**Kick-off: handling robot, 120 kg class**

Our machine-tending customers move castings and gearbox cases of up to 120 kg between machines, pallets and washers. They do it with hoists today, and want it automated. We will build a six-axis industrial robot arm on a pedestal, 600 a year.

**Targets**
- Payload 120 kg at the tool flange, held for as long as the cycle needs at full reach. Reach 1,800 mm from the first axis to the wrist centre.
- Speed at least 100°/s on the three main axes and 150°/s on the three wrist axes.
- The arm serves the full circle around it, with no dead sector.
- Repeatability ±0.1 mm.
- Shoulder axis 0.9 to 1.15 m above the floor. The foot fits a 1.1 m square.
- Robot without pedestal at most 750 kg, lifted by truck forks of 120 × 45 mm at 500 mm centres.
- Folded on its pedestal, it passes under a 2.3 m door.
- Tools mount to ISO 9409-1-125-6-M10, and a 56 mm supply hose reaches them.
- The arm must not drop when power fails. Each main axis needs a mechanical limit that catches one overrun at rated load and full speed.
- Drives and electrics sealed to IP65, for coolant splash and grinding dust, at 5 to 40 °C.
- The control cabinet is a separate project. It stands apart, supplies 400 V three-phase and 24 V, and its cables plug in at the robot's foot.

**Shop and suppliers**
We machine, weld, bend, paint and assemble in house. Within reach are iron, steel and light-metal foundries, forges, gear cutters, heat treaters, platers, plastic and rubber moulders, printing bureaus, extruders, stampers, and the usual houses for drives, bearings, seals and cable.

The designer's answer:

## What the load asks of the shoulder

Reach comes from 250 mm of shoulder offset, a 770 mm link arm and a forearm of 780 mm with a 70 mm offset: 250 + 770 + √(780² + 70²) = 1,803 mm. The flange lies 180 mm beyond.

Arm level, with estimated masses of 100 kg (link arm), 135 kg (forearm) and 55 kg (wrist), A2 holds 9.81 × (120 × 1.73 + 55 × 1.47 + 135 × 0.80 + 100 × 0.39) = 4,270 N m. This number decides most of the layout.

At the floor I take 20 kN m of tilt: A2's peak torque of 11.2 kN m, plus about 8 kN of inertia force at 1.02 m.

## Where the weight goes

| Choice | Taken | Alternative, and why it loses |
|---|---|---|
| Lifting the arm | Motor and reducer on the A2 axis | A counterbalance cuts the torque, but fills the space behind the shoulder into which the arm folds |
| A4 and A5 motors | Behind the elbow, with shafts to the wrist | On the wrist, 13 kg moves 1 m out: 130 N m more, over half of A2's 220 N m in hand |
| Forearm | Aluminium | Its 14 mm skin alone is about 6.3 litres: 17 kg, or 45 kg in iron. That adds 255 N m and overloads A2 |
| A1 motor | Beside a hollow axis | On the axis it blocks the cables, which would then wrap round the column |
| A1 stop | Sliding | A fixed stop and tab, 30 and 56 mm wide at 177 mm radius, take 28° and leave ±166° |
| Pedestal | Welded plate | A casting is strong enough too, but another height needs another pattern |

## Six drives

All reducers are two-stage cycloidal units, bought with their own main bearings. Every motor has a resolver and a 24 V brake that closes without power. Rated torque is about the smaller of the reducer's rating and motor torque × ratio × 0.85; peak is 2.5 times that.

| Axis | Worst load | Motor, N m | Ratio | Rated / peak, N m | Speed |
|---|---|---|---|---|---|
| A1 | swings about 800 kg m² | 22 | 197 | 3,200 / 8,000 | 120°/s |
| A2 | 4,270 N m | 22 | 240 | 4,490 / 11,225 | 115°/s |
| A3 | 1,550 N m | 22 | 186 | 2,400 / 6,000 | 120°/s |
| A4 | 210 N m | 5.5 | 147 | 680 / 1,700 | 180°/s |
| A5 | 210 N m | 5.5 | 150 | 700 / 1,750 | 170°/s |
| A6 | load off its axis | 3.6 | 121 | 350 / 875 | 220°/s |

A2 turns its motor fastest: 115/6 × 240 = 4,600 rpm. At 73 V per 1,000 rpm that is 336 V, within a 400 V supply.

## Two shafts through one neck

A4's pinion drives a wheel on its hollow reducer. A5 runs through a hollow 30 mm shaft and a bevel pair. A6 runs through a 15 mm shaft inside that, then bevels, three spur gears in the fork's left cheek, and bevels again. The axes are therefore coupled, and the controller must correct for it.

The connecting shafts are thinnest at a 10.5 mm neck: 16 × 13,750 / (π × 10.5³) = 60 MPa at peak. Splines let them slide, so motors come off from behind.

Gear play shrinks through the reducers. For A5, 0.08 mm at 43.5 mm radius and 0.12 mm at 30 mm, divided by 57, move the flange 0.02 mm. The reducers' own lost motion comes on top.

## Stops that catch an overrun

A1's tab pushes a stop 64 mm along a slot, which gives ±185°. Behind each buffer a steel tube folds at an estimated 77 kN over 25 mm, taking 1,900 J. The arm brings ½ × 800 × 2.09² = 1,750 J, if its drive no longer pushes. That is close on estimates, so the tube needs a crushing test. A2's 48 mm polyurethane cubes take about 1,330 J. The outstretched arm brings ½ × 580 × 2.01² = 1,170 J, and its weight up to 3,500 × 0.024 / 0.176 = 480 J more, so A2 needs larger cubes. A3's 24 mm pads take about 550 J, enough for the ½ × 150 × 2.09² = 330 J of forearm and load and the 1,550 × 0.012 / 0.148 = 125 J of their weight. All are renewed after an overrun. A5 has pads on the wrist's neck.

A drive that still pushes at its peak adds 8,000 / 0.177 × 0.025 = 1,130 J on A1, too much for the tube. So before release A1 to A3 need limit switches that cut the drives' power ahead of the buffers. A1 has 5° a side to spare for this, or 0.04 s at full speed, in which the cut must take effect; A3 must fold a few degrees less for transport. The switches' places, cams and wiring have still to be worked out.

## Structure, materials and processes

At 600 a year sand-casting patterns pay, and flat work is laser-cut without tools.

| Pieces | Material | Process | What it asks of the shape |
|---|---|---|---|
| Base, column, link arm, wrist housing, wrist body, fork | Ductile iron | Sand casting, machining | Draft, core openings, raised seats |
| Forearm, dome, resolver box | Aluminium A356; forearm and dome T6 | Sand casting, machining | Draft, raised seats; core openings in the forearm |
| Floor and pedestal plates, trunk, gussets, brackets, fork pockets | Steel S235 | Laser cutting, bending, drilling; pedestal welded | Flat blanks, bend radii |
| Side cover, box lid, holder ring | Aluminium 6061-T6 | Laser cutting, machining | One thickness |
| Gears, A6 inner and cross shafts | 16MnCr5 | Turned, toothed, case-hardened, ground | Room for cutters |
| Other shafts, sleeves, spacers, tool flange | 42CrMo4 | Turned; fits ground, but for the flange's | Steps and chamfers |
| Stop dog, stop block, drag stop, pinion bridge | 42CrMo4 | Milled | Prismatic shapes |
| Rubber guards, gaskets | NBR | Pressed or cut from sheet | Simple sections |

The link arm is a closed iron section with 20 mm walls. At its slimmest, about 147 × 194 mm, A2's full peak torque gives roughly 30 MPa. Iron is chosen for stiffness, over twice that of aluminium.

The pedestal's trunk is two bent 12 mm halves, 524 mm across, at about 8 MPa. Four M20 bolts hold the base. At their height the tilt is 11.2 + 8 × 0.5 = 15 kN m; on the diagonal the worst pulls 15,000 / 4 × √(1 / 0.185² + 1 / 0.265²) = 25 kN. Eight M16 anchors hold the floor plate, the worst with about 9 kN before the robot's weight helps.

## Cables and the tool hose

The harness lies in a 1.1 m free loop in the base, rises through A1 and runs inside the link arm. About 1.3 m between clips takes A3's motion. A1 to A3 have 6 mm² cores for 18 A. The 56 mm tool hose slides in a guide with a return spring and is gripped only at its ends.

## Assembly and service

1. Weld the pedestal and bolt it to the anchored floor plate.
2. Join column, A1 reducer and base; bolt them down; fit the A1 motor.
3. Fit the link arm with both its reducers, then the A2 motor.
4. Fit the forearm and A3 motor.
5. Slide in the wrist, built on the bench, and plug in its A6 motor through the hand hole.
6. Fit the A4 and A5 motors, then the fork and its gears, and the tool flange with the hose's holder ring already on it.
7. Connect the harness, fill six oil rooms, zero the axes, add the hoses.

Small gears slide off their keys. The large ones are shrunk on and stay with their shafts.

## Verdict on the brief

| Target | Verdict |
|---|---|
| 120 kg at full reach | Not shown: with the load's centre near the flange, A2 has 5 % in hand on estimated masses, less what harness and hoses weigh. Weigh them all and work out the motor's heat in a long hold; A2 may need a larger drive. A casting whose centre lies well beyond the flange needs a shorter reach, and the gripper counts in the 120 kg: the buyer must say if that will do |
| 1,800 mm reach | Met: 1,803 |
| 100 and 150°/s | Met for short moves: lowest 115 and 170. Full load at full speed asks about 10 kW of A2's 5.5 kW motor, so it needs pauses |
| Full circle | Met: ±185°, or ±180° if the limit switches take all that A1 can spare |
| ±0.1 mm | To be tested; nothing measures at the outputs |
| Shoulder height, foot | Met: 1,020 mm; 1,000 mm square |
| Robot under 750 kg | Likely: 680 kg by estimate, 9 % under; to be weighed |
| Truck forks | Windows of 138 × 55 mm at 500 mm fit; balance to be tested |
| Folded under 2.3 m | Met: the hose tops out near 2,050 mm by estimate |
| Tool flange | Met: threads, pin hole, recess and the standard's 160 mm rim, without which tools could not centre on it. The hose's holder ring sits on 142 mm behind the rim. With A5 fully bent the rim reaches 80 mm from A6's axis, and the nearest part, A4's zeroing cartridge, stands 90 mm from it |
| 56 mm hose | Met once its two lengths are joined on the forearm, but it narrows the usable range of A4 and A6 |
| No drop without power | Brake on every axis; holding to be tested |
| Overrun | Not met until the limit switches and larger A2 buffers are fitted; then to be crash-tested |
| IP65, 5 to 40 °C | To be tested. Drives and resolver box are sealed; the hollow links are open to air, and so is the base behind its sockets, which need sealed backs |
| Cabinet supply | Open: the sockets are at the back of the base, but the cabinet must also hold the six inverters, which its project has yet to agree |

The model does not yet include the limit switches on A1 to A3 or the larger A2 buffers, and still has A3's full fold.

Two open points and a trade-off remain:
- A5's six M10 carrier screws each pass 1,750 / 0.045 / 6 = 6.5 kN by friction. At 52 kN preload that needs a coefficient of 0.125, with one dowel as backup. Oily faces may give less: test the joint, or add a second dowel.
- The A3 vent lies under oil over half of A2's range, so it stays shut in service. Like the other shut oil rooms, it nears 0.4 bar when warm, more than a plain lip seal bears at motor speed: the fast seals must be pressure-proof, or the rooms need more air.
- Most machined edges of the castings need deburring by hand.

design.py (build123d, millimetres) builds the pieces and their assembly, and ends with product, the parts list, where each made piece names the folder of its shop programs. Its other words: bodies: what moves as one, the first standing still; joins: how the copies of a body hold; joints: a tree, each at 0 in the pose drawn; stops: copies that meet at the end of a range; couples: gears, screws, belts and cables; followers: pushed along until they touch; cables: drawn only; order: each copy with the way it comes from, and how far; show: about six seconds of the product at work; stands: false if it is held, hung or bolted down; mounted: what a wall, door or bench holds; yearly: how many are made in a year; spec: the ratings, loads, sizes and flows of such a product; drives: what moves each axis; tools: tool points with their payload; tolerances: datums, sizes and fits that matter, by piece. Part 1 of 6:

FILE: design.py
"""Six-axis industrial robot, 120 kg at 1,800 mm, on a welded pedestal, standing in its transport pose."""
import math
from bisect import bisect
from functools import cache
from itertools import accumulate
from typing import NamedTuple

from build123d import *


class Holes(NamedTuple):
    """Like holes: their mouths, the way out of the metal, diameter, depth, kind, and a counterbore (diameter, depth)."""
    at: list
    way: tuple
    d: float
    depth: float
    kind: str = "through"  # or blind, reamed, reamed to a shoulder, tapped, tapped through
    sink: tuple = (0, 0)
    fine: float = 0  # the pitch of a fine thread


class Sheet(NamedTuple):
    """A flat blank: outline and windows as (x, y, corner radius), holes as (x, y, d), bends as (x, angle)."""
    t: float
    edge: list
    holes: list = []
    windows: list = []
    bends: list = []
    radius: float = 0


class Spur(NamedTuple):
    module: float
    teeth: int
    width: float
    shaft: float
    hub: tuple = (0, 0)  # diameter, length


class Mitre(NamedTuple):
    """A straight bevel gear of 45 degrees; back is the distance from its apex to the end of its hub."""
    teeth: int
    face: float
    shaft: float
    hub: float
    back: float


class Splined(NamedTuple):
    """A wrist shaft beyond its splined tail: steps as (diameter, end), circlips as (size, height), its key as (name, middle)."""
    steps: list
    clips: list
    key: tuple


class Motor(NamedTuple):
    name: str
    frame: float
    body: float
    cap: float
    length: float
    flange: float
    pilot: float
    circle: float
    screw: int
    shaft: float
    reach: float
    kw: float
    torque: float
    kg: float
    end_sockets: bool = False


class Reducer(NamedTuple):
    """A two-stage cycloidal reducer. z = 0 is the carrier's face; levels: case from, flange from, flange to, case to, end."""
    name: str
    body: float
    flange: float
    output: float
    levels: tuple
    case_screws: tuple  # circle, count, size, first angle, z of the heads' seat, the side that the heads are on
    carrier_screws: tuple  # places, size, depth of thread (0: through bolts)
    pins: int
    sun: float
    planet: float
    bore: float
    torque: float
    kg: float

    @property
    def ratio(self):
        return 1 + self.pins * self.planet / self.sun


def polar(r, angle):
    return r * math.cos(math.radians(angle)), r * math.sin(math.radians(angle))


def ring(circle, count, first=0):
    return tuple(polar(circle / 2, first + 360 * k / count) for k in range(count))


def corners(*points):
    return [(sx * x, sy * y) for x, y in points for sx, sy in ((1, 1), (-1, 1), (-1, -1), (1, -1))]


def mirrored(quarter):
    """A whole outline from its first quarter, given counter-clockwise."""
    half = quarter + [(-x, y, *r) for x, y, *r in reversed(quarter)]
    return half + [(x, -y, *r) for x, y, *r in reversed(half)]


def box_edge(x0, x1, y0, y1, r):
    return [(x0, y0, r), (x1, y0, r), (x1, y1, r), (x0, y1, r)]


def octagon(across, clip, r=8):
    return mirrored([(across / 2, across / 2 - clip, r), (across / 2 - clip, across / 2, r)])


def on_x(x, points):
    return [(x, y, z) for y, z in points]


def on_y(y, points):
    return [(x, y, z) for x, z in points]


def on_z(z, points):
    return [(x, y, z) for x, y in points]


def about(centre, points):
    return [(centre[0] + u, centre[1] + v) for u, v in points]


def radial(angle, x=0, r=0):
    """A place round the x axis, so far from the top toward the front; its z points outward."""
    return Rot(angle, 0, 0) * Pos(x, 0, r)


def holes_at(place, points, way, *sizes):
    """Holes that are laid out in another place's coordinates."""
    return Holes([tuple((place * Pos(*at)).position) for at in points], tuple((place * Pos(*way)).position - place.position), *sizes)


def gauge_port(track, wall, over=0):
    """The thread of a zeroing cartridge, whose feeler stands over this place of the next link."""
    return holes_at(track, [(0, 0, GAUGE_REACH + over)], UP, GAUGE_THREAD, wall + over, "tapped through", (GAUGE_SEAT, over))


def allowance(t, radius, angle=90):
    return math.radians(abs(angle)) * (radius + BEND_K * t)


def gain(t, radius, angle=90):
    """How far a bend's outer corner lies beyond its line in the flat."""
    return (radius + t) * math.tan(math.radians(abs(angle) / 2)) - allowance(t, radius, angle) / 2


RIGHT, LEFT, BACK, FRONT, UP, DOWN = (1, 0, 0), (-1, 0, 0), (0, 1, 0), (0, -1, 0), (0, 0, 1), (0, 0, -1)

# ---- Standards and fits
PITCH = {3: 0.5, 4: 0.7, 5: 0.8, 6: 1, 8: 1.25, 10: 1.5, 12: 1.75, 16: 2, 20: 2.5}
CLEAR = {3: 3.4, 4: 4.5, 5: 5.5, 6: 6.6, 8: 9, 10: 11, 12: 13.5, 16: 17.5, 20: 22}  # ISO 273
CAP_HEAD = {3: (5.5, 2.5), 4: (7, 3), 5: (8.5, 4), 6: (10, 5), 8: (13, 6), 10: (16, 8), 12: (18, 10), 16: (24, 14)}  # ISO 4762
KEYS = {12: (4, 4, 2.5), 15: (5, 5, 3), 30: (6, 4, 2.5), 32: (10, 8, 5), 40: (6, 4, 2.5), 88: (10, 6, 3.5)}  # by shaft: width, height, depth; DIN 6885, in smaller, flat sizes on 30, 40 and 88
LOOSE_KEYS = {"Bevel key": (12, 12), "Small key": (15, 12), "Pinion key": (15, 14), "Flat key": (30, 12)}  # shaft, length
BEARINGS = {"6001": (12, 28, 8), "6902": (15, 28, 7), "6902 2RS": (15, 28, 7), "6806": (30, 42, 7), "6809": (45, 58, 7)}
CIRCLIPS = {12: (11.5, 1), 15: (14.3, 1), 30: (28.6, 1.5)}  # DIN 471, by shaft: groove, thickness
BORE_CLIP = (28, 29.4, 1.2)  # DIN 472: bore, groove, thickness
CLIP_LUGS = {12: (3.3, 1.8, 1.7, 3.3), 15: (3.6, 2.2, 1.7, 3.3), 28: (4.8, 2.9, 2, 5.4), 30: (5, 3.5, 2, 4.2)}  # lug, back, plier hole, gap
TIGHT, PLAY, LEAD_IN, RECESS = 0.02, 0.04, 0.5, 4
EDGE_BREAK = 0.5  # on the open edges of the floor, foot and top plates
PILOT_PLAY = 0.03  # of the spigots of motors, reducers and wrist in their H7 pilots
DOWEL, PLAIN_WASHERS = (10, 24), {6: (6.4, 12, 1.6), 8: (8.4, 16, 1.6), 10: (10.5, 20, 2)}  # ISO 8734; ISO 7089, 300 HV, on aluminium and on lugs
# On each M8 earth stud a nut clamps the lugs under a plain and a spring washer. The lug: hole, width, thickness, reach, barrel
EARTH_LUG, LOCK_WASHER, EARTH_NUT, EARTH_HEXAGON = (8.4, 13, 2, 23.5, 7.5), (8.1, 14.8, 2), (13, 6.8), 6.5
# Interference by diameter. The large gears have half a thousandth, and go on at 150 C, under their temper, with a thousandth of play
GRIP, SLEEVE_GRIP, CARTRIDGE_GRIP = {28: 0.012, 30: 0.015, 32: 0.016, 40: 0.02, 88: 0.044}, 0.015, 0.03
PUSH = 0.01  # mean play of a push fit in an H7 bore: the small keyed gears have it, and one ring of each ball bearing
TIGHT_RING = {name: "outer" if name in ("6001", "6809") else "inner" for name in BEARINGS}
SEATS = {name: (d, outside - TIGHT * (TIGHT_RING[name] == "outer"), width) for name, (d, outside, width) in BEARINGS.items()}  # N7 or H7
RING_GRIP = 0.011  # mean interference of a tight inner ring on its shaft, which is ground k5; it is drawn into the ring
CORD, CORD_GROOVE = 2, (3, 1.5)  # O-rings in faces, squeezed by a quarter: width and depth of the groove
RING_BORES = {"Carrier": 70, "Wrist": 106, "Cap": 128, "Elbow": 190, "Column": 310}
GASKET_T, GASKET_FITTED = 1, 0.8
DRAFT, BEND_K = 2, 0.43
PLUG_D, PLUG_PITCH, PLUG_L, PLUG_SEAT, PLUG_RING = 10, 1, 8, 16, (10.2, 14, 1)  # DIN 908 M10x1 on a ring DIN 7603
GAUGE_THREAD, GAUGE_SEAT, GAUGE_REACH, FEELER = 8, 18, 24, (3, 1.5)  # zeroing cartridges; the feeler's diameter, and its gap at rest
ZERO_NOTCH = (4, 12)  # the probe pushes the feeler into it at A1 0, A2 -90, A3 90, A4 0, A5 0: width, length
# Buffers of hard polyurethane: length, width, thickness. A drive's peak torque puts 30 MPa at most on them. Squeezed to half, they take
# 12 J a cm3, meant for an overrun at rated load and speed whose drive no longer pushes
BUFFER, ELBOW_BUFFER, BASE_BUFFER = (48, 48, 48), (40, 48, 24), (63, 40, 12)
BUFFER_SCREWS, BUFFER_BACK = (-11, 11), 4  # the holes in a buffer's steel back, and its thickness
OVERRUN = 1  # degrees from the end of a range to its buffer

# ---- Axes, and the pose
SHOULDER_OUT, SHOULDER_UP, LINK_L, ELBOW_OFFSET, FOREARM_L = 250, 500, 770, 70, 780
HAND_L = 180  # A5 to the flange's face
LEAN, FOLD, BEND = 30, 156, 125  # A2 = -120, A3 = +156, A5 = -125
A2_RANGE, A3_RANGE = (-145, 45), (-130, 156)
SHOULDER = (-SHOULDER_OUT, SHOULDER_UP)

# ---- Motors and reducers. The reducers come with the ports
MAIN_MOTOR = Motor("Main motor", 155, 152, 112, 226, 14, 110, 165, 10, 32, 50, 5.5, 22, 22)
WRIST_MOTOR = Motor("Wrist motor", 96, 120, 76, 165, 10, 80, 100, 6, 15, 28, 2, 5.5, 6.5)
HAND_MOTOR = Motor("A6 motor", 80, 110, 70, 150, 8, 60, 90, 5, 15, 28, 1.2, 3.6, 4, end_sockets=True)
TORQUE_PER_AMP, BACK_EMF, TOP_RPM = 1.2, 73, 5000  # all are wound for speed: N m/A, V at 1,000 rpm; A2 asks 4,600 rpm and 336 V
MOTOR_BEARING_W, MOTOR_BEARING_Z = 9, -10
PILOT_H, SOCKET_D, POWER_D, SOCKET_H = 3, 23, 40, 12  # motor connectors: M23, and M40 for the main motors' power
PLUG_BODY = {SOCKET_D: (27, 36), POWER_D: (46, 60)}
CAP_SEAM = (10, 1)  # between a motor's cap and its end cover: from the end, width
POST_ANGLES = tuple(a + side * 13 for a in (90, 210, 330) for side in (-1, 1))
NECK_ANGLES = tuple(a + k * 25 for a in (0, 180) for k in range(-2, 3))
GEAR_1 = Reducer("A1", 310, 378, 280, (11, 23, 83, 91, 101), (346, 18, 12, 10, 60, -1), (ring(210, 12), 16, 26), 48, 92, 104, 70, 3200, 66)
GEAR_2 = Reducer("A2", 250, 300, 220, (6, 6, 46, 80, 92), (278, 24, 10, 7.5, 6, -1), (ring(186, 16, 11.25), 12, 28), 40, 18, 108, 48, 4600, 40)
GEAR_3 = Reducer("A3", 190, 234, 170, (6, 6, 46, 74, 86), (212, 16, 10, 0, 17, -1), (ring(140, 16, 11.25), 10, 26), 40, 17, 79, 48, 2400, 22)
GEAR_4 = Reducer("A4", 146, 184, 130, (6, 6, 68, 73, 81), (164, 12, 8, 15, 32, -1), (tuple(polar(55, a) for a in NECK_ANGLES), 10, 19), 48,
                 42, 48, 34, 700, 11)
GEAR_5 = Reducer("A5", 130, 160, 116, (4, 32, 58, 58, 66), (145, 16, 6, 0, 58, 1), (tuple(polar(45, a) for a in POST_ANGLES), 10, 0), 48,
                 32, 38, 42, 700, 7)
GEAR_6 = Reducer("A6", 106, 136, 104, (12, 12, 37, 41, 46), (121, 12, 6, 15, 22, -1), (ring(94, 12), 6, 10), 48, 16, 40, 18, 350, 3.6)
CARRIER_RELIEF = {GEAR_2: 8, GEAR_3: 8}  # the threads begin so far down, which gives the screws length to stretch
# The pilot centres a carrier and the screws carry its torque; one dowel in a radial slot sets its angle and backs them up
CARRIER_SLOTS, CARRIER_SLOT_L = {GEAR_2: (48, 45), GEAR_3: (48, 45), GEAR_5: (45, 30)}, 12  # radius, angle; length
CARRIER_PINS = {g: [polar(*place)] for g, place in CARRIER_SLOTS.items()}
INPUTS = {  # where each input shaft begins, its (diameter, length) steps, its bore, and its key (shaft, from, to)
    GEAR_1: (38, ((92, 38), (98, 6), (92, 27), (88, 24)), 74, (88, 111, 129)), GEAR_2: (-14, ((45, 47), (18, 59)), 32, None),
    GEAR_3: (-14, ((45, 47), (17, 53)), 32, None),
    GEAR_4: (22, ((42, 2), (46, 4), (42, 59), (40, 15)), 32, (40, 89, 100)),
    GEAR_5: (-13, ((30, 22), (32, 5), (46, 4), (32, 48)), 0, (30, -11, 7)), GEAR_6: (19, ((16, 27.5), (12 - PUSH, 17)), 0, (12, 47.5, 59.5))}
A4_SEAL = (GEAR_4.output, 145, 10)  # in the mouth of that reducer's case
INPUT_THREAD = Holes([(0, 22.5, 18)], BACK, 5, 22.5 - MAIN_MOTOR.shaft / 2, "tapped through")  # the input gears of A2 and A3 are fixed on their motors
NOTCH, BOLT_SINK = 24, 3
A1_DOG, A1_GAUGE = 56, 44  # width of the tab that pushes the drag stop; direction of the zeroing cartridge
DOG_ANGLE, A2_GAUGE = -20, -110  # on the link arm: the dog of the A2 stop, and the notch
BLOCK_ANGLE = -48  # on the link arm: the block of the A3 stop
A3_STOPS = [BLOCK_ANGLE - end - side * OVERRUN for end, side in zip(A3_RANGE, (-1, 1))]  # the block at both ends, seen from the forearm
A3_LUG = 180 + sum(A3_STOPS) / 2
# The breather turns with the link arm, so it is screwed shut in service, and opened only to fill the A3 gear, at A2 = -120, where it is on top
BREATHER_X, BREATHER_WAY = -160, (40, 2.5, -178, -158)  # the oil room's way to it: cutter, depth, from, to
NOTCHES = {GEAR_1: (A1_GAUGE, 38), GEAR_2: (-A2_GAUGE, 16), GEAR_3: (-A3_LUG - 90, 20)}  # angle, z; in the case's rim
OIL_PORTS = {g: [Holes([(*polar(g.flange / 2, a), z)], (*polar(1, a), 0), PLUG_D, (g.flange - 0.89 * g.body) / 2, "tapped through",
                       (PLUG_SEAT, sunk), PLUG_PITCH) for a in angles]
             for g, z, sunk, angles in ((GEAR_1, 44, 4.5, (120,)), (GEAR_2, 37, 2, (-15, 165)), (GEAR_3, 36, 2, (11.25, 146.25)))}
SHAFT_ANGLES = (30, 150)  # of the connecting shafts, round A4
WRIST_SCREWS = [polar(GEAR_4.case_screws[0] / 2, a) for a in range(0, 360, 30) if a not in (*SHAFT_ANGLES, 90)]
ACCESS_HOLES = Holes([(x, -y, GEAR_4.levels[1]) for x, y in WRIST_SCREWS], DOWN, CLEAR[8], GEAR_4.levels[2] - GEAR_4.levels[1],
                     sink=(14, 30))  # the wrist's screws pass through case and housing, and clamp their sealed joint too

# ---- Floor plate and pedestal
FLOOR_W, FLOOR_CLIP, FLOOR_T = 1000, 100, 20
FOOT_W, FOOT_CLIP, FOOT_T = 840, 120, 25
TOP_W, TOP_CLIP, TOP_T = 750, 155, 20
PEDESTAL_H = 500
MANHOLE, TOP_VENT = 360, 120
TRUNK_W, TRUNK_FLAT, TRUNK_T, TRUNK_R = 524, 266, 12, 20
TRUNK_H = PEDESTAL_H - FOOT_T - TOP_T
TRUNK_SLANT = (TRUNK_W - TRUNK_FLAT) / math.sqrt(2)
GUSSET_T, GUSSET_FOOT, GUSSET_TOP, GUSSET_TOE, GUSSET_SHIFT, GUSSET_SNIPE = 15, 175, 85, 60, 38, 15
RIB_FOOT, RIB_TOP, RIB_Y = 85, 30, 85  # side gussets
ANCHORS, SPARE_ANCHORS, ANCHOR_D = corners((460, 320), (360, 420)), corners((120, 450), (460, 120)), 16
FOOT_BOLTS, BASE_BOLTS, BOLT_D, WASHER = corners((382, 232), (273, 345)), corners((185, 265)), 20, (21, 45, 5.6)  # washers DIN 6796, as tightened
BASE_PINS, PIN_D, PIN_L, PIN_LAND = [(-270, 140), (270, 140)], 16, 32, 4  # one round, one flat-sided with two narrow lands
BASE_Z = FLOOR_T + PEDESTAL_H

FLOOR_CLAMPS, FOOT_CLAMPS = ring(310, 6), ring(430, 6)  # clamping holes, inside the trunk
FLOOR_PLATE = Sheet(FLOOR_T, octagon(FLOOR_W, FLOOR_CLIP), [(*p, ANCHOR_D + 4) for p in ANCHORS + SPARE_ANCHORS])
FLOOR_HOLES = [Holes(on_z(FLOOR_T, FOOT_BOLTS), UP, BOLT_D, FLOOR_T, "tapped through"),
               Holes(on_z(FLOOR_T, FLOOR_CLAMPS), UP, CLEAR[8], FLOOR_T)]
FOOT_PLATE = Sheet(FOOT_T, octagon(FOOT_W, FOOT_CLIP), [(0, 0, MANHOLE)])
FOOT_HOLES = [Holes(on_z(FOOT_T, FOOT_BOLTS), UP, CLEAR[BOLT_D], FOOT_T), Holes(on_z(FOOT_T, FOOT_CLAMPS), UP, CLEAR[8], FOOT_T)]
TOP_BLANK_T, TOP_ISLAND, TOP_CLAMPS = 22, 190, ring(155, 6)  # it is faced after welding, but for the ring that clamps it
TOP_PLATE = Sheet(TOP_BLANK_T, octagon(TOP_W, TOP_CLIP), [(0, 0, TOP_VENT)])
TOP_CLAMPING = Holes(on_z(TOP_BLANK_T, TOP_CLAMPS), UP, CLEAR[8], TOP_BLANK_T)
TOP_HOLES = [Holes(on_z(TOP_T, BASE_BOLTS), UP, BOLT_D, TOP_T, "tapped through"),
             Holes(on_z(TOP_T, BASE_PINS), UP, CLEAR[10], TOP_T),  # to vent the pins' seats, and to drive the pins out
             Holes(on_z(TOP_T, BASE_PINS), UP, PIN_D - TIGHT, PIN_L / 2 - 0.9, "reamed to a shoulder")]
TRUNK_GAIN = gain(TRUNK_T, TRUNK_R, 45)
TRUNK_LINES = list(accumulate((TRUNK_FLAT / 2 - TRUNK_GAIN, TRUNK_SLANT - 2 * TRUNK_GAIN, TRUNK_FLAT / 2 - TRUNK_GAIN)))
TRUNK_HALF = Sheet(TRUNK_T, box_edge(-TRUNK_LINES[2], TRUNK_LINES[2], -TRUNK_H, 0, 0),
                   bends=[(side * x, 45) for x in TRUNK_LINES[1::-1] for side in (1, -1)], radius=TRUNK_R)
GUSSET, SIDE_GUSSET = (Sheet(GUSSET_T, [(GUSSET_SNIPE, 0), (foot, 0), (foot, GUSSET_TOE), (top, TRUNK_H), (GUSSET_SNIPE, TRUNK_H),
                                        (0, TRUNK_H - GUSSET_SNIPE), (0, GUSSET_SNIPE)])
                                        for foot, top in ((GUSSET_FOOT, GUSSET_TOP), (RIB_FOOT, RIB_TOP)))

# ---- Base. Rows: height, half width, front, back, fullness
BASE_H, BASE_FOOT_T = 190, 24
BASE_FOOT = mirrored([(298, 228, 25), (200, 308, 30), (135, 290, 60)])
BASE_ROWS = [(16, 258, -280, 280, 2.8), (29, 224, -250, 250, 2.9), (44, 202, -218, 218, 2.8), (65, 186, -193, 193, 2.5),
             (95, 170, -172, 172, 2.2), (125, 161.5, -162, 162, 2.05), (145, 159, -159, 159, 2), (BASE_H, 156, -156, 156, 2)]
BASE_RIBS, BASE_RIB_CREST, BASE_RIB = (-123, -57), ((150, 122), (300, 14)), (62, 44, 10)  # directions; radius and height of its ends; half width, depth, crest's radius
DECK_Z, DECK_SEAT = 156, (42, 2)  # its underside, and the faced ring for the screw heads
CLAMPING_HOLES = [(side * x, y) for side in (1, -1) for x, y in ((270, 205), (270, -70), (250, -220))]
BASE_ROOM_ROWS = [(-12, 192, -212, 212, 2.8), (15, 174, -190, 190, 2.8), (50, 156, -163, 163, 2.5), (90, 141, -143, 143, 2.2),
                  (DECK_Z, 129, -129, 129, 2)]
A1_FACE = 185
V_RING_SEAT, V_RING_OD, V_RING_Z = 306, 324, 178
V_RING_FACE, V_RING_LIP = 321, 0.3  # the face of the A1 case that its lip runs on, and how far the lip is bent back
DUCT_W, DUCT_H, DUCT_FROM, DUCT_TO, DUCT_WALL = 300, 140, 100, 300, 16  # connector housing
PANEL_W, PANEL_H, PANEL_T, PANEL_Z, PANEL_WINDOW = 220, 104, 4, 72, (180, 72)
PANEL_SCREWS = corners((101, 44))
POWER_X, POWER_CUTOUT, POWER_SCREWS, DATA_AT = -18, (112, 35), corners((65, 16)), (74, 0)  # Han 24 B bulkhead
DATA_THREAD = 20
EARTH_AT, EARTH_BOLT_L = (120, PANEL_Z), 48  # through the wall; inside, the lug lies between two nuts
# A1 turns more than once, so its stop slides: the tab pushes it along a slot on the connector housing into a buffer
DRAG_STOP, DRAG_HORN, DRAG_TRAVEL, DRAG_CORNER = (64, 63.6, 40.6), (30, 26, 69.5), 64, 10.5
# Behind each buffer lies a steel tube. It stands 60 kN, where peak torque gives 43; in an overrun it folds at 77 kN over 25 mm, which takes
# 1,900 J, where rated load and speed bring 1,740: bore, outside, length
CRUSH_TUBE = (30, 35, 40)
DRAG_SLOT, DRAG_Y = (DRAG_STOP[0] + 2 * (DRAG_TRAVEL + BASE_BUFFER[2] + CRUSH_TUBE[2]), 64, 41), 196
# Cast round the slot and at its ends: y, length, width, corner, root
DRAG_BLOCKS = [(204, 284, 160, 10, DUCT_H - 6), (DRAG_Y, 336, 88, 26, BASE_FOOT_T - 4)]
DRAG_FLOOR, KEEPER_SCREWS = V_RING_Z - DRAG_SLOT[2], [(side * x, 242) for side in (1, -1) for x in (20, 70)]
KEEPER = Sheet(20, box_edge(-112, 112, 192, 278, 6), [(*at, 14.5) for at in KEEPER_SCREWS])
A1_TRACK = Plane((*polar(GEAR_1.flange / 2, A1_GAUGE), A1_FACE + NOTCHES[GEAR_1][1]), UP, (*polar(1, A1_GAUGE), 0)).location
GAUGE_POST = (20, 26, 12)  # thick, wide, and its top over the cartridge
CLAMP_BORE, CLAMP_OD, CLAMP_W, CLAMP_H, CLAMP_EARS, CLAMP_FOOT = 57, 74, 24, 40, 44, 8
BASE_GRIP, GRIP_PAD = Plane((0, 178, DUCT_H - DUCT_WALL - 4), RIGHT, DOWN), (108, 30)  # seat of the harness clamp
POCKET_PLACES, POCKET_Z, POCKET_PAD_Y, POCKET_PAD = [(-250, -70), (250, -70)], 44, 100, (76, 56)
POCKET_SCREWS = corners((22, POCKET_PAD_Y))
POCKET_PADS = [(x, y + side * POCKET_PAD_Y) for x, y in POCKET_PLACES for side in (-1, 1)]
TUBE_D, TUBE_BORE, TUBE_COLLAR, TUBE_L, TUBE_RING_Z, TUBE_RING = 70, 60, (90, 5), 158, 15, (66, CORD)
BUSH_BORE, BUSH_L, BUSH_RIM = 54, 12, 5  # at both mouths of the cable way
CABLE_D = {"A1": 17, "A2": 17, "A3": 17, "A4": 9, "A5": 9, "A6": 9, "earth": 8, "data": 6.5}
TUBE_LANES = {name: polar(17.5 if d > 10 else 20.5, a) for (name, d), a in zip(CABLE_D.items(), (48, -20, -88, -138, -169, 160, 130, 99))}
BASE_HOLES = {
    "feet": Holes(on_z(BASE_FOOT_T + 6, BASE_BOLTS), UP, CLEAR[BOLT_D], BASE_FOOT_T + 6, sink=(48, 10.5)),
    "pockets": Holes(on_z(POCKET_Z, [p for at in POCKET_PLACES for p in about(at, POCKET_SCREWS)]), UP, 12, 24, "tapped"),
    "pins": Holes(on_z(0, BASE_PINS), DOWN, PIN_D + PLAY, BASE_FOOT_T, "reamed"),
    "carrier": Holes(on_z(DECK_Z + DECK_SEAT[1], GEAR_1.carrier_screws[0]), DOWN, CLEAR[16], A1_FACE - DECK_Z),
    "clamping": Holes(on_z(BASE_FOOT_T, CLAMPING_HOLES), UP, CLEAR[8], BASE_FOOT_T),
    "panel": Holes(on_y(DUCT_TO, about((0, PANEL_Z), PANEL_SCREWS)), BACK, 5, 10, "tapped"),
    "earth": Holes(on_y(DUCT_TO, [EARTH_AT]), BACK, 8, DUCT_WALL + 10, "tapped through"),
    "keeper": Holes(on_z(V_RING_Z, KEEPER_SCREWS), UP, 12, 28, "tapped"),
    "grip": holes_at(BASE_GRIP.location, ring(2 * CLAMP_EARS, 2), UP, 6, 11, "tapped"),
    "gauge": gauge_port(A1_TRACK, GAUGE_POST[0] + 1),
}
PANEL = Sheet(PANEL_T, box_edge(-PANEL_W / 2, PANEL_W / 2, -PANEL_H / 2, PANEL_H / 2, 8),
              [(*p, CLEAR[5]) for p in PANEL_SCREWS],
              [box_edge(POWER_X - POWER_CUTOUT[0] / 2, POWER_X + POWER_CUTOUT[0] / 2, -POWER_CUTOUT[1] / 2, POWER_CUTOUT[1] / 2, 2)])
PANEL_HOLES = [Holes(on_z(PANEL_T, about((POWER_X, 0), POWER_SCREWS)), UP, 4, PANEL_T, "tapped through"),
               Holes([(*DATA_AT, PANEL_T)], UP, DATA_THREAD, PANEL_T, "tapped through", fine=1.5)]

# ---- Fork pockets: a strip bent up into a frame at each end
POCKET_T, POCKET_R, POCKET_L, POCKET_STRIP, POCKET_W = 10, 16, 330, 88, 174
POCKET_NECK, POCKET_H, POCKET_SLOT = 44, 140, (138, 66, 121)
POCKET_LINE = POCKET_L / 2 - gain(POCKET_T, POCKET_R)
POCKET_0 = POCKET_LINE - gain(POCKET_T, POCKET_R)
FORK_POCKET = Sheet(POCKET_T, mirrored([(POCKET_0 + POCKET_H, POCKET_W / 2, 12), (POCKET_0 + POCKET_NECK, POCKET_W / 2, 12),
                                        (POCKET_0 + POCKET_NECK, POCKET_STRIP / 2, 14)]),
                    [(y, x, CLEAR[12]) for x, y in POCKET_SCREWS],
                    [box_edge(*sorted(side * (POCKET_0 + h) for h in POCKET_SLOT[1:]), -POCKET_SLOT[0] / 2, POCKET_SLOT[0] / 2, 10)
                     for side in (1, -1)],
                    [(POCKET_LINE, 90), (-POCKET_LINE, 90)], POCKET_R)

# ---- Rotating column, in the base's heights
COLUMN_Z, COLUMN_RIM, COLUMN_ROOF, COLUMN_SEAT = A1_FACE + GEAR_1.levels[2], 316, 335, 344
COLUMN_ROOM = [(146, COLUMN_Z - 30), (146, 290, 5), (112, 290, 5), (112, 320, 6)]  # oil chamber
COLUMN_HOLLOW_X, COLUMN_HOLLOW_ROWS = 78, [(280, 36, -100, -20, 2), (330, 48, -142, -24, 2.4), (365, 50, -158, -46, 2.4),
                                           (400, 44, -135, -76, 2), (420, 24, -116, -88, 2)]
COLUMN_FACE, BARREL_R, BOWL_R = 8, 146, 117
SKIRT_ROWS = [(284, 150, -160, 50, 2.2), (320, 168, -208, 32, 2.3), (360, 176, -288, -8, 2.6), (400, 178, -349, -46, 3),
              (450, 176, -381, -72, 3.2), (500, 170, -389, -90, 3.2), (560, 150, -366, -126, 3)]
BOWL_RIM = Plane((121, *SHOULDER), z_dir=(1, -0.2, 0.2))
A2_FACE, A2_MOTOR_X = -40, -18
COLUMN_NOSE, COLUMN_DRUM, COLUMN_GROOVE = 126, (137, -34), (130, -3)  # radii, and the x at which each begins
A1_PINION, A1_WHEEL = Spur(2, 28, 26, MAIN_MOTOR.shaft, (46, 14)), Spur(2, 100, 22, 88)
A1_MOTOR_Y, A1_GEAR_Z, PINION_BORE = A1_PINION.module * (A1_PINION.teeth + A1_WHEEL.teeth) / 2, 294, 66
A1_SEAL, INPUT_SEAL, INPUT_HOLE = (TUBE_D, 90, 10), (45, 62, 8), 50
DOG_R, DOG_L, DOG_FOOT, DOG_NOSE = GEAR_2.flange / 2 + 2, 92, (24, 112), 40
DOG_SCREWS, DOG_PINS = (on_x(0, [(side * v, BUFFER[1] / 2) for side in (1, -1)]) for v in (41, 14))
A2_STOPS = [DOG_ANGLE + end + 90 + side * OVERRUN for end, side in zip(A2_RANGE, (-1, 1))]  # the dog at both ends, seen from the column
STRIKE = DOG_NOSE / 2 + BUFFER[2]
A2_LUG, A2_LUG_X = [(STRIKE, 100), (STRIKE, 202, 4), (82, 199, 10), (132, 115, 12), (117, 46)], (-43, 22)  # cast on, beside the dog
GAUGE_FINGER = (22, 19, -68)  # it reaches from the rear lug over the case: wide, thick, the x of its end
GROOVE_CUTTER, GROOVE_ARC = 44, (A2_STOPS[0] - 5, A2_STOPS[1] + 15)
RIM_PAD, LEVEL_PORT = (-126, 296, 60, 18), (COLUMN_FACE, -203, 304)  # direction, height, length, width; the oil level's boss
GRIP_PLACE, GRIP_SCREWS, GRIP_LEDGE = Rot(0, 0, 15) * Pos(-70, 0, COLUMN_SEAT), ring(28, 2, 90), (-70, -18, 44, 52)  # harness bracket
BOX_PAD, BOX_LEDGE = (-120, 90), (96, 66)
BOX_PAD_SCREWS = about(BOX_PAD, [(0, -20), (0, 20)])
COLUMN_HOLES = {
    "case": Holes(on_z(COLUMN_Z, ring(*GEAR_1.case_screws[:2], GEAR_1.case_screws[3])), DOWN, 12, 25, "tapped"),
    "A1 motor": Holes(on_z(COLUMN_SEAT, about((0, A1_MOTOR_Y), ring(MAIN_MOTOR.circle, 4, 45))), UP, 10, 20, "tapped"),
    "box": Holes(on_z(COLUMN_SEAT, BOX_PAD_SCREWS), UP, 8, 16, "tapped"),
    "carrier": Holes(on_x(A2_MOTOR_X, about(SHOULDER, GEAR_2.carrier_screws[0])), RIGHT, CLEAR[12], A2_MOTOR_X - A2_FACE, sink=(20, 12.5)),
    "dowels": Holes(on_x(A2_FACE, about(SHOULDER, CARRIER_PINS[GEAR_2])), LEFT, DOWEL[0] - TIGHT, DOWEL[1] / 2, "reamed"),
    "A2 motor": Holes(on_x(A2_FACE, about(SHOULDER, ring(MAIN_MOTOR.circle, 4, 45))), LEFT, 10, A2_MOTOR_X - A2_FACE, "tapped through"),
    "gauge": gauge_port(Pos(0, *SHOULDER) * radial(A2_GAUGE, A2_FACE - NOTCHES[GEAR_2][1], GEAR_2.flange / 2), GAUGE_REACH),
    "grip": holes_at(GRIP_PLACE, GRIP_SCREWS, UP, 8, 13, "tapped"),
    "earth": Holes([(-92, 100, COLUMN_SEAT)], UP, 8, 16, "tapped"),
    "level": Holes([LEVEL_PORT], FRONT, PLUG_D, 12, "tapped", fine=PLUG_PITCH),
    "level way": Holes([LEVEL_PORT], FRONT, 8, -LEVEL_PORT[1] - COLUMN_ROOM[-1][0] + 1),
    "spare": Holes([(52, -198, 309)], FRONT, 8, 30, "tapped", (12, 18.5)),  # on a spot face
    "filler": Holes([(90, 45, COLUMN_ROOF + 1)], UP, PLUG_D, COLUMN_ROOF + 1 - COLUMN_ROOM[-1][1], "tapped through", (PLUG_SEAT, 5),
                    PLUG_PITCH),
}
DOG_HOLES = [Holes(DOG_SCREWS, LEFT, CLEAR[16], DOG_FOOT[0]), Holes(DOG_PINS, LEFT, PIN_D + TIGHT, PIN_L / 2 + 1, "reamed"),
             *(Holes([(DOG_L - 1 - BUFFER[0] / 2 + u, way[1] * DOG_NOSE / 2, BUFFER[1] / 2) for u in BUFFER_SCREWS], way, 5, 10, "tapped")
               for way in (BACK, FRONT))]

# ---- Resolver box, its inside
BOX, BOX_WALL, BOX_FLOOR, BOX_R, LID_T = (180, 110, 50), 5, 8, 12, 4
LID_SCREWS, BOARD_SCREWS, BOX_SCREWS = corners((81, 46)), corners((62, 34)), [(-40, 0), (40, 0)]
BOARD, BOARD_Z, BOX_BOSS = (144, 76, 1.6), 20, (18, 16)
BOX_PORTS, BOX_SOCKET, BOX_PLUG_L, SIGNAL_D = [21 * k for k in range(-3, 4)], (16, 12), 42, CABLE_D["data"]  # sockets in the lower wall
PORT_HOLES = Holes([(x, -BOX[1] / 2, 36) for x in BOX_PORTS], FRONT, BOX_SOCKET[0], BOX_WALL + 2, "tapped through", (20, 0.8), 1.5)
BOX_HOLES = [Holes(on_z(BOX[2], LID_SCREWS), UP, 4, 11, "tapped"), Holes(on_z(BOARD_Z, BOARD_SCREWS), UP, 3, 8, "tapped"),
             Holes(on_z(0, BOX_SCREWS), DOWN, 6, 10, "tapped")]
BOX_ROOM = mirrored([(BOX[0] / 2 - BOX_WALL - u, BOX[1] / 2 - BOX_WALL - v, r) for u, v, r in ((0, 11, 4), (11, 11, 5), (11, 0, 4))])
BOX_LID = Sheet(LID_T, box_edge(-BOX[0] / 2, BOX[0] / 2, -BOX[1] / 2, BOX[1] / 2, BOX_R), [(*p, CLEAR[4]) for p in LID_SCREWS])
LID_GASKET = BOX_LID._replace(t=GASKET_T, windows=[BOX_ROOM])
BRACKET_T, BRACKET_R = 6, 7
BRACKET_GAIN = gain(BRACKET_T, BRACKET_R)
BOX_BACK, BOX_Y, BOX_UP = 55, 40, 45  # from the pad: to the box's back, along, and up to its middle
BOX_0 = BOX_BACK - 2 * BRACKET_GAIN
BOX_BRACKET = Sheet(BRACKET_T, [(-15, 40, 6), (-15, -40, 6), (BOX_0 + 28, -40, 6), (BOX_0 + 28, -BOX_Y - 55, 6),
                                (BOX_0 + 65, -BOX_Y - 55, 6), (BOX_0 + 65, 40, 6)],
                    [*((0, y - BOX_PAD[1], CLEAR[8]) for _, y in BOX_PAD_SCREWS),
                     *((BOX_0 + BOX_UP, x - BOX_Y, CLEAR[6]) for x, _ in BOX_SCREWS)],
                    bends=[(BOX_BACK - BRACKET_GAIN, 90)], radius=BRACKET_R)

# ---- Link arm: z runs from A2 to A3. Rows: z, outer side, inner side, half depth
LINK_ROWS = [(-138, -236, -128, 48), (-100, -247, -126, 106), (-50, -260, -122, 136), (0, -273, -116, 145), (90, -293, -100, 142),
             (150, -303, -94, 134),
             (190, -308, -116, 128), (240, -312, -138, 121), (300, -315, -146, 113), (390, -314, -149, 103), (490, -308, -150, 96),
             (600, -297, -150, 97),
             (690, -282, -150, 107), (770, -262, -150, 114), (820, -247, -150, 103), (858, -234, -151, 72), (880, -224, -153, 30)]
LINK_WALL, LINK_CREASE, LINK_ROOM = 20, 34, (-70, 800)
LINK_MOUTH = [(-149, -190), (-149, -32, 18), (-216, -32, 30), (-232, -70, 30), (-206, -190)]
LINK_A2_X, LINK_A2_BACK = A2_FACE - GEAR_2.levels[2], -151
A3_FACE, A3_MOTOR_X = -100, -78
LINK_A3_X, LINK_A3_BACK = A3_FACE - GEAR_3.levels[2], -216
END_PLAY = 3  # behind a reducer
LINK_EXIT = (745, 64)  # harness opening: z, diameter
LINK_PADS, LINK_PAD = [(-312, 165), (-298, 640)], (62, 24)
LINK_BOSSES = [(-321, 400), (-318, 475)]
LINK_LUG = ((-121, -109), 36, 4, 157)  # twin ribs on the hub: their x, half length, half width, radius
HOSE_D, CLAMP_LUG = 56, 10
# The taped harness of A3 to A6 has a rubber-lined clip in the link arm's mouth and another on the forearm. It turns freely in the link's
# grommet, so the 1.3 m between the clips take A3 at about 110 degrees a metre
HARNESS_D, CLIP_W, CLIP_T, CLIP_H, CLIP_REACH = 35, 20, 1.2, 20.5, 28
LINK_CLIP, CLIP_BOSS = Plane((-171, *polar(139, 228)), (0, *polar(1, 15)), LEFT), (9, 28)  # on a cast boss: radius, height
CLAMP_HOLES = [Holes([(way[0] * CLAMP_LUG, 0, CLAMP_H + CLAMP_OD / 2 + 4.5)], way, d, CLAMP_LUG - 1)
               for way, d in ((RIGHT, CLEAR[5]), (LEFT, 5))]
LINK_WEB = (-88, 38, 22)  # across the mouth: z, height, thickness
DOG_PLACE, DOG_PAD = radial(DOG_ANGLE, LINK_A2_X, DOG_R), [(118, 70), (127, 172, 8), (0, 218, 6), (-40, 90)]
DOG_POCKET = (Plane((-138, *polar(168, 80)), (0, *polar(1, 170)), RIGHT), 110, 36, 16, 40)  # cored out behind that pad
BLOCK_R, BLOCK_HALF, BLOCK_H = GEAR_3.flange / 2 + 7, 17, ELBOW_BUFFER[0] + 1  # the A3 stop, a wedge: where its buffers begin, half angle, height
BLOCK_TIP = BLOCK_R + ELBOW_BUFFER[1]
BLOCK_EDGE = [(*polar(r, side * BLOCK_HALF), 2) for r, side in ((BLOCK_R, -1), (BLOCK_TIP, -1), (BLOCK_TIP, 1), (BLOCK_R, 1))]
BLOCK_PIN = (polar((BLOCK_R + BLOCK_TIP) / 2, BLOCK_HALF)[0], 0)
BLOCK_SCREWS = about(BLOCK_PIN, ring(36, 2, 90))
BLOCK_PLACE = Pos(0, 0, LINK_L) * radial(BLOCK_ANGLE, LINK_A3_X) * Plane((0, 0, 0), UP, RIGHT).location
BLOCK_PAD = [(112, 8), (161, 76, 8), (92, 150, 8), (0, 153), (-44, 102), (0, 8)]
STOP_HOLES = [Holes(on_z(BLOCK_H, BLOCK_SCREWS), UP, CLEAR[12], BLOCK_H, sink=(19, 13)),
              Holes(on_z(0, [BLOCK_PIN]), DOWN, PIN_D + TIGHT, PIN_L / 2 + 1, "reamed"),
              *(holes_at(Rot(0, 0, way[1] * BLOCK_HALF), [((BLOCK_R + BLOCK_TIP) / 2, 0, BLOCK_H - ELBOW_BUFFER[0] / 2 + u) for u in BUFFER_SCREWS],
                         way, 5, 10, "tapped") for way in (BACK, FRONT))]
LINK_HOLES = {
    "A2": Holes(on_x(LINK_A2_X, ring(*GEAR_2.case_screws[:2], GEAR_2.case_screws[3])), RIGHT, 10, 23, "tapped"),
    "A3": Holes(on_x(LINK_A3_X, about((0, LINK_L), ring(*GEAR_3.case_screws[:2]))), RIGHT, 10, 19, "tapped"),
    "clamps": Holes([(x, side * CLAMP_EARS, z) for x, z in LINK_PADS for side in (1, -1)], LEFT, 6, 12, "tapped"),
    "breather": holes_at(Pos(0, 0, LINK_L) * radial(LEAN, BREATHER_X, GEAR_3.flange / 2 + 1), [(0, 0)], UP, 8,
                         (GEAR_3.flange - GEAR_3.body) / 2, "tapped through"),
    "dog screws": holes_at(DOG_PLACE, DOG_SCREWS, RIGHT, 16, 30, "tapped"),
    "dog dowels": holes_at(DOG_PLACE, DOG_PINS, RIGHT, PIN_D - TIGHT, PIN_L / 2, "reamed"),
    "block screws": holes_at(BLOCK_PLACE, BLOCK_SCREWS, UP, 12, 25, "tapped"),
    "block dowel": holes_at(BLOCK_PLACE, [BLOCK_PIN], UP, PIN_D - TIGHT, PIN_L / 2, "reamed"),
    "earth": Holes(on_x(LINK_MOUTH[0][0], [polar(139, 213)]), LEFT, 8, 16, "tapped"),
    "clip": Holes([tuple(LINK_CLIP.origin)], LEFT, 8, 17, "tapped"),
}

# ---- Forearm: z runs from A3 toward the wrist, y is up. Rows: z, half width, underside, top, fullness
ARM_BACK, ARM_FRONT = -135, 450
ARM_ROWS = [(ARM_BACK - 6, 99, 38, 157, 6), (-80, 97, -40, 159, 5), (0, 95, -90, 161, 4.5), (80, 94, -90, 162, 4.2),
            (170, 94, -62, 162, 3.8),
            (280, 93, -35, 162, 3), (400, 92, -23, 163, 2.1), (ARM_FRONT + 6, 92, -23, 163, 2)]
ARM_ROOM_ROWS = [(ARM_BACK + 20, 80, 50, 142, 4.5), (-70, 83, -22, 145, 4.5), (0, 80, -72, 147, 4.2), (80, 80, -74, 148, 4),
                 (170, 80, -48, 148, 3.6),
                 (280, 79, -21, 148, 2.9), (370, 78, -10, 148, 2.2), (415, 71, -1, 141, 2), (ARM_FRONT + 60, 71, -1, 141, 2)]
ARM_BARREL, ARM_WELL, ARM_NOSE, ARM_SIDE = (117, 93), 105, 104, 100
WRIST_PILOT = 148
WRIST_PINION, A4_WHEEL, A5_WHEEL = Spur(1.5, 22, 17, 15), Spur(1.5, 58, 14, 40), Spur(1.5, 58, 14, 30)
A4_PINION = WRIST_PINION._replace(width=16)
SHAFT_OUT = WRIST_PINION.module * (WRIST_PINION.teeth + A4_WHEEL.teeth) / 2
SHAFT_PLACES = [polar(SHAFT_OUT, a) for a in SHAFT_ANGLES]
ARM_SHAFTS, SLEEVE_HOLE, ARM_END_WALL = about((0, ELBOW_OFFSET), SHAFT_PLACES), 32, 18
SHAFT_D, SHANK_D, SLEEVE, SLEEVE_SEAT = 15, 17, (26, 42), 23
SPLINE, SPLINE_NECK, SPLINE_FLOAT = Spur(0.8, 16, 17, 0), (10.5, 10), 2  # each wrist shaft slides in its motor's sleeve, greased
SPLINE_TIP, SPLINE_BORE = SPLINE.module * (SPLINE.teeth + 2), 11.5
SHAFT_FROM = ARM_BACK + WRIST_MOTOR.reach + SPLINE_FLOAT
HAND_HOLE, HAND_HOLE_D = Plane((0, -54, 200), RIGHT, (0, *polar(1, 165))), 100  # underneath, at the plugs of the A6 motor
ARM_TOP, GUIDE_PADS, GUIDE_PAD, GUIDE_SCREW_X = 167, (45, 265), (72, 22), 57
ARM_ENTRY = (40, 202, 56)  # harness opening: y, z, diameter
GROMMET_BORE, GROMMET_L, LINK_GROMMET_X, ARM_GROMMET_X = HARNESS_D + 5, 32, -253, -70
CLIP_TAB, CLIP_UP, CLIP_PITCH = 26, 26, 24  # the clip's bracket: from its screws to its tab, up the tab to the clip, between its screws
CLIP_SCREWS = about((ARM_ENTRY[0] + CLIP_REACH, ARM_ENTRY[1] + CLIP_H + CLIP_TAB), ring(CLIP_PITCH, 2))
SHAFT_GUARD = (28, 32, 380)  # a tube round each connecting shaft keeps the cables off it
GUARD_SEAT, GUARD_SPIGOT, GUARD_GRIP = 31, 17, 0.06  # its hole in the end wall; length and interference of its turned end
WELL_GUARD_T, WELL_GUARD_X, WELL_VENTS = 6, 88, (8, 90, range(140, 401, 20))  # vents: diameter, radius, angles
WELL_LANES = [(34 - 15 * k, 89) for k in range(6)]
WELL_CABLES = [d for axis in ("A3", "A4", "A5") for d in (CABLE_D[axis], SIGNAL_D)]
ARM_EARTH, EARTH_STUD = (-30, 90), (13, 24)  # its place in the motor well; the stud's lengths below and above its seat
ELBOW_SCREWS, TRAY_SCREWS = [(140, 262), (116, 262)], [(42, 250), (42, 370)]
DROOP = FOLD - LEAN - 90
OUTRIGGER_AT = (128, -80)
OUTRIGGER_SCREWS = about(OUTRIGGER_AT, ring(32, 2, 90 - DROOP))
A3_LUG_X = (LINK_A3_X + 2, 40)  # cast on; both buffers meet it squarely
A3_LUG_SIDE = [tuple((radial(A3_STOPS[0] + BLOCK_HALF - A3_LUG) * Pos(0, -ELBOW_BUFFER[2], r)).position)[1:]
               for r in (BLOCK_R, BLOCK_TIP)]
ARM_HOLES = {
    "carrier": Holes(on_x(A3_MOTOR_X, GEAR_3.carrier_screws[0]), RIGHT, CLEAR[10], A3_MOTOR_X - A3_FACE, sink=(21, 12.5)),
    "dowels": Holes(on_x(A3_FACE, CARRIER_PINS[GEAR_3]), LEFT, DOWEL[0] - TIGHT, DOWEL[1] / 2, "reamed"),
    "clamping": Holes(on_x(A3_FACE - RECESS, ring(190, 4)), LEFT, CLEAR[8], A3_MOTOR_X - A3_FACE + 2 * RECESS),
    "A3 motor": Holes(on_x(A3_FACE - RECESS, ring(MAIN_MOTOR.circle, 4, 45)), LEFT, 10, A3_MOTOR_X - A3_FACE + RECESS, "tapped through",
                      (11, RECESS + 0.5)),
    "earth": Holes([(A3_FACE - RECESS, *ARM_EARTH)], LEFT, 8, A3_MOTOR_X - A3_FACE + RECESS, "tapped through"),
    "wrist": Holes(on_z(ARM_FRONT, about((0, ELBOW_OFFSET), WRIST_SCREWS)), UP, 8, 19, "tapped"),
    "motors": Holes(on_z(ARM_BACK, [p for at in ARM_SHAFTS for p in about(at, ring(WRIST_MOTOR.circle, 4, 45))]), DOWN, 6, 12, "tapped"),
    "guide": Holes(on_y(ARM_TOP, [(side * GUIDE_SCREW_X, z) for z in GUIDE_PADS for side in (1, -1)]), BACK, 6, 14, "tapped"),
    "gauge": gauge_port(radial(A3_LUG, A3_FACE - NOTCHES[GEAR_3][1], GEAR_3.flange / 2), GAUGE_REACH, 34),
    "left": Holes(on_x(-ARM_SIDE, ELBOW_SCREWS), LEFT, 8, 14, "tapped"),
    "clip": Holes(on_x(-ARM_SIDE, CLIP_SCREWS), LEFT, 8, 14, "tapped"),
    "right": Holes(on_x(ARM_SIDE, TRAY_SCREWS + OUTRIGGER_SCREWS), RIGHT, 8, 14, "tapped"),
}

# ---- Wrist housing
HOUSING_L, HOUSING_LEDGE, HOUSING_FLOOR, HOUSING_SPIGOT, HOUSING_BOSS = 72, 36, 18, 6, 75
PINION_ROOM, WHEEL_ROOM, SHAFT_SEAL, TUBE_SEAL = 40, 93, (SHANK_D, 28, 7), (30, 40, 7)
HOUSING_SEAL_Z, SHAFT_SEAL_Z, BEARING_SHOULDER = HOUSING_FLOOR - 15, 0.5, (25, 5)
MIDDLE_D, MIDDLE_BORE, NEEDLE_L = 30, 21, 12
INNER_SEAL, INNER_FROM = (SHAFT_D, MIDDLE_BORE, 3), HAND_MOTOR.reach + SPLINE_FLOAT - HOUSING_BOSS
SUPPORT_RING = (SHAFT_D + 0.1, 21, 1.5)
# These rings hold a circlip's lugs off a bearing's outer ring, and behind the A6 bearing out of the bore circlip's plane
INNER_SPACER, MIDDLE_SPACER = (SHAFT_D + 0.1, 18, 2.5), (MIDDLE_D + 0.2, 33.5, 1.5)
# With the forearm straight down the oil room's air gathers in this pocket, and the spur wheels still dip: radius, width, from, arc, floor
AIR_ROOM = (51, 32, 218, 132, 4)
# A dowelled bridge on the ledge carries the needle bearing in front of the A5 pinion; its z runs from its top toward the ledge
BRIDGE_T, BRIDGE_W, BRIDGE_BOSS, BRIDGE_ARC, BRIDGE_DOWEL = 15, 24, 36, 37, (6, 20)

BRIDGE_SCREWS, BRIDGE_PINS = ([polar(SHAFT_OUT, side * a) for side in (1, -1)] for a in (BRIDGE_ARC, 26))
BRIDGE_PLACE = Rot(0, 0, SHAFT_ANGLES[1]) * Pos(0, 0, HOUSING_LEDGE + BRIDGE_T) * Rot(180, 0, 0)
BRIDGE_HOLES = [Holes(on_z(BRIDGE_T, BRIDGE_SCREWS), UP, CLEAR[6], BRIDGE_T),
                Holes(on_z(BRIDGE_T, BRIDGE_PINS), UP, BRIDGE_DOWEL[0] + TIGHT, BRIDGE_T + 1, "reamed")]
BRIDGE_POSITION = 0.02  # tolerance of the dowel holes, in bridge and housing
# One ball bearing locates each of the three shafts: its place, the mouth of its seat, its back and its front
LOCATING = [(at, mouth, front - BEARINGS["6902"][2], front)
            for at, mouth, front in (*((at, 0, HOUSING_FLOOR - SUPPORT_RING[2]) for at in SHAFT_PLACES), ((0, 0), -16, -5))]
HOUSING_HOLES = {
    "arm": Holes(on_z(HOUSING_L, WRIST_SCREWS), UP, CLEAR[8], HOUSING_L),
    "case": Holes(on_z(HOUSING_L, ring(*GEAR_4.case_screws[:2], GEAR_4.case_screws[3])), UP, 8, 17, "tapped"),
    "motor": Holes(on_z(-HOUSING_BOSS, ring(HAND_MOTOR.circle, 4, 45)), DOWN, 5, 11, "tapped"),
    "oil": Holes([(0, GEAR_4.flange / 2, 46)], BACK, PLUG_D, 19, "tapped through", (PLUG_SEAT, 3), PLUG_PITCH),
    "drain": Holes([(21, -GEAR_4.flange / 2, 42)], FRONT, PLUG_D, 25, "tapped through", (PLUG_SEAT, 6), PLUG_PITCH),
    "bridge": holes_at(BRIDGE_PLACE, BRIDGE_HOLES[0].at, DOWN, 6, 12, "tapped"),
    "dowels": holes_at(BRIDGE_PLACE, BRIDGE_HOLES[1].at, DOWN, BRIDGE_DOWEL[0] - TIGHT, BRIDGE_DOWEL[1] / 2, "reamed"),
}
# Oil that passes a seal leaves the coupling's bore before it reaches the A6 motor
WEEP_HOLES = [Holes([(0, way[1] * (HAND_MOTOR.frame / 2 + 0.5), 8 - HOUSING_BOSS)], way, 5, 26) for way in (BACK, FRONT)]
A5_PINION_Z, A4_PINION_Z = HOUSING_FLOOR + 1, HOUSING_LEDGE + 2  # each sits between circlips, beside a needle bearing
ON_SHAFT = ARM_FRONT - SHAFT_FROM  # from a height in the housing to the same place on a connecting shaft
SHAFT_SHOULDER, SHAFT_CLIP = (ON_SHAFT + z for z in LOCATING[0][2:])
A4_SHAFT, A5_SHAFT = (Splined([(SHANK_D, SHAFT_SHOULDER), (SHAFT_D, SHAFT_CLIP), (SHAFT_D - PUSH, ON_SHAFT + z + width + beyond)],
                              [(SHAFT_D, SHAFT_CLIP), *((SHAFT_D, ON_SHAFT + z + at) for at in (*behind, width))],
                              ("Pinion key", ON_SHAFT + z + width / 2))
                      for z, width, behind, beyond in ((A4_PINION_Z, A4_PINION.width, [-1], 3), (A5_PINION_Z, WRIST_PINION.width, [], BRIDGE_T + 1)))
SHAFT_L = A4_SHAFT.steps[-1][1]

# ---- Wrist body and swing fork: the origin is the wrist's centre. Gearing
WRIST_L = FOREARM_L - ARM_FRONT
A4_FACE = HOUSING_L + GEAR_4.levels[2] - WRIST_L
BEVEL_MODULE, BEVEL_ADDENDUM, BEVEL_DEDENDUM, BEVEL_BACKLASH, BACKLASH = 2.5, 2, 2.7, 0.12, 0.08  # backlash of a mesh: half comes off each gear
BIG_MITRE, SMALL_MITRE = Mitre(24, 8, MIDDLE_D, 39, 46), Mitre(16, 8, 12, 24, 27.5)
NECK_ROWS = [(-176, 44, 44), (-150, 41, 38), (-120, 38, 30), (-98, 37, 29), (-75, 36, 34), (-50, 38, 39), (-25, 39, 40), (0, 39, 40)]  # z, half width, half height
NECK_R, NECK_SEAT, NECK_COLLAR = 72, -176, (46, 6)
NECK_FLANGE = [(NECK_R, A4_FACE - RECESS), (NECK_R, NECK_SEAT), (NECK_COLLAR[0], NECK_SEAT), (NECK_COLLAR[0], NECK_SEAT + NECK_COLLAR[1]),
               (36, -150)]
NOSE = [(46, -49), (46, -44, 2), (35, -34, 4), (35, -17, 4), (64, 17), (67, 17), (67, 40)]  # radius, x
GUARD_T, GUARD_FROM = 3, -14
A5_FACE, WRIST_ROOM, NECK_BORE, CARTRIDGE_WAY = 37, 33.5, 38, -26
NECK_WAY, NECK_STEP_Z, NECK_BEARING_Z, FORK_SEAL = 44, -84, -72, (45, 58, 5)
# Two pairs of lip seals, back to back with grease between them, part the wrist's three oil rooms: in the neck, and in the lower cartridge
NECK_SEAL, NECK_SEAL_Z, CROSS_SEAL = (MIDDLE_D, 47, 7), A4_FACE + 7.5, (SHAFT_D, 26, 7)
# A wave spring in front of the neck's bearing holds the middle shaft back against its other one with 75 N: outside, bore, thickness, waves
WAVE_SPRING, WAVE_FITTED = (41.6, 35, 0.5, 3), 2  # it is 4 high when free
NECK_SHOULDER = NECK_BEARING_Z + BEARINGS["6806"][2] + WAVE_FITTED
FORK_LEFT, FORK_GAP, FORK_RIGHT = -87, (-51, 41), A5_FACE + GEAR_5.levels[1]
NECK_PADS, NECK_BUFFER = [Plane((0, way[1] * 31, -105), RIGHT, way) for way in (BACK, FRONT)], (44, 28, 5)  # the fork's head stops on them
A5_TRACK, GAUGE_HOLDER_T = radial(80, NOSE[0][1] + 2, NOSE[0][0]), 8  # where the A5 feeler stands; thickness of its holder
# The A4 feeler stands over the dry rim of the neck's flange; its holder lies in a slot on top of the reducer's case
A4_HOLDER_PLACE = Plane((0, GAUGE_HOLDER_T - GAUGE_REACH - NECK_R, RECESS - ZERO_NOTCH[1] / 2), DOWN, FRONT).location
A4_HOLDER, A4_HOLDER_SCREWS = Sheet(GAUGE_HOLDER_T, box_edge(-47, 9, -9, 9, 5)), [(-18, 0), (-38, 0)]
A4_HOLDER_HOLES = [Holes(on_z(GAUGE_HOLDER_T, A4_HOLDER_SCREWS), UP, CLEAR[5], GAUGE_HOLDER_T, sink=(9.5, 5)),
                   Holes([(0, 0, GAUGE_HOLDER_T)], UP, GAUGE_THREAD, GAUGE_HOLDER_T, "tapped through")]
CASE_HOLES = {**OIL_PORTS, GEAR_4: [ACCESS_HOLES, holes_at(A4_HOLDER_PLACE, A4_HOLDER_SCREWS, UP, 5, 11, "tapped")]}
WRIST_HOLES = {
    "A4": Holes(on_z(NECK_SEAT, GEAR_4.carrier_screws[0]), UP, CLEAR[10], NECK_SEAT - A4_FACE),
    "A5": Holes(on_x(A5_FACE, GEAR_5.carrier_screws[0]), RIGHT, 10, 18, "tapped"),
    "dowels": Holes(on_x(A5_FACE, CARRIER_PINS[GEAR_5]), RIGHT, DOWEL[0] - TIGHT, DOWEL[1] / 2, "reamed"),
    "oil": Holes([(41, 0, -140)], RIGHT, PLUG_D, 20, "tapped through", (PLUG_SEAT, 4), PLUG_PITCH),
}
YOKE_ROWS = [(5, -78, 66, 42, 76, 76), (60, -78, 66, 38, 68, 62), (95, -76, 66, 33, 64, 48), (116, -70, 64, 20, 58, 30)]  # z, left, right, half depth left, middle, right
FORK_CROTCH, FORK_TOP, CHEEK_R, CHEEK_TOP_R, COVER_T = 91, 125, 47, 36.5, 6
TRANSFER, IDLER = Spur(2, 22, 13, SHAFT_D), Spur(2, 22, 10, BEARINGS["6001"][1])
TRANSFER_STEP = TRANSFER.module * TRANSFER.teeth
CROSS_Z = 2 * TRANSFER_STEP
GEAR_POCKET, POCKET_FLOOR, CROSS_BORE_END, BEVEL_WELL = 54, -66, -10, (50, 97)
CARTRIDGE_D, CARTRIDGE_FROM, CARTRIDGE_COLLAR, CARTRIDGE_BORE = 45, 31, (50, 3), CROSS_SEAL[1]
CARTRIDGE_TO = CARTRIDGE_COLLAR[1] - POCKET_FLOOR
PULLER_THREADS = Holes(on_z(CARTRIDGE_TO, ring(37, 2, 90)), UP, 4, 8, "tapped")
CROSS_CLIP = CARTRIDGE_TO + SUPPORT_RING[2] + TRANSFER.width
CROSS_L, CROSS_SHOULDER = CROSS_CLIP + 3, 19
AXLE = (12, 9, 16, 7)  # diameter, length in the fork, collar diameter and length
AXLE_CLIP = AXLE[3] + BEARINGS["6001"][2]
COVER_SCREWS = [polar(37, a) for a in (0, 180, 235, 305)] + [(side * 35, 50)
                                                             for side in (1, -1)] + about((0, CROSS_Z), [polar(31.8, a) for a in (20, 160)])
COVER_HOLES = [Holes(on_z(COVER_T, COVER_SCREWS), UP, CLEAR[4], COVER_T, sink=(8, 3)),
               Holes([(0, TRANSFER_STEP / 2, COVER_T)], UP, PLUG_D, COVER_T, "tapped through", fine=PLUG_PITCH)]
A6_FACE = FORK_TOP + GEAR_6.levels[2]
GAUGE_HOLDER_PLACE, GAUGE_SCREWS = A5_TRACK * Pos(0, 0, GAUGE_REACH - GAUGE_HOLDER_T), [(-14, side * 10) for side in (1, -1)]
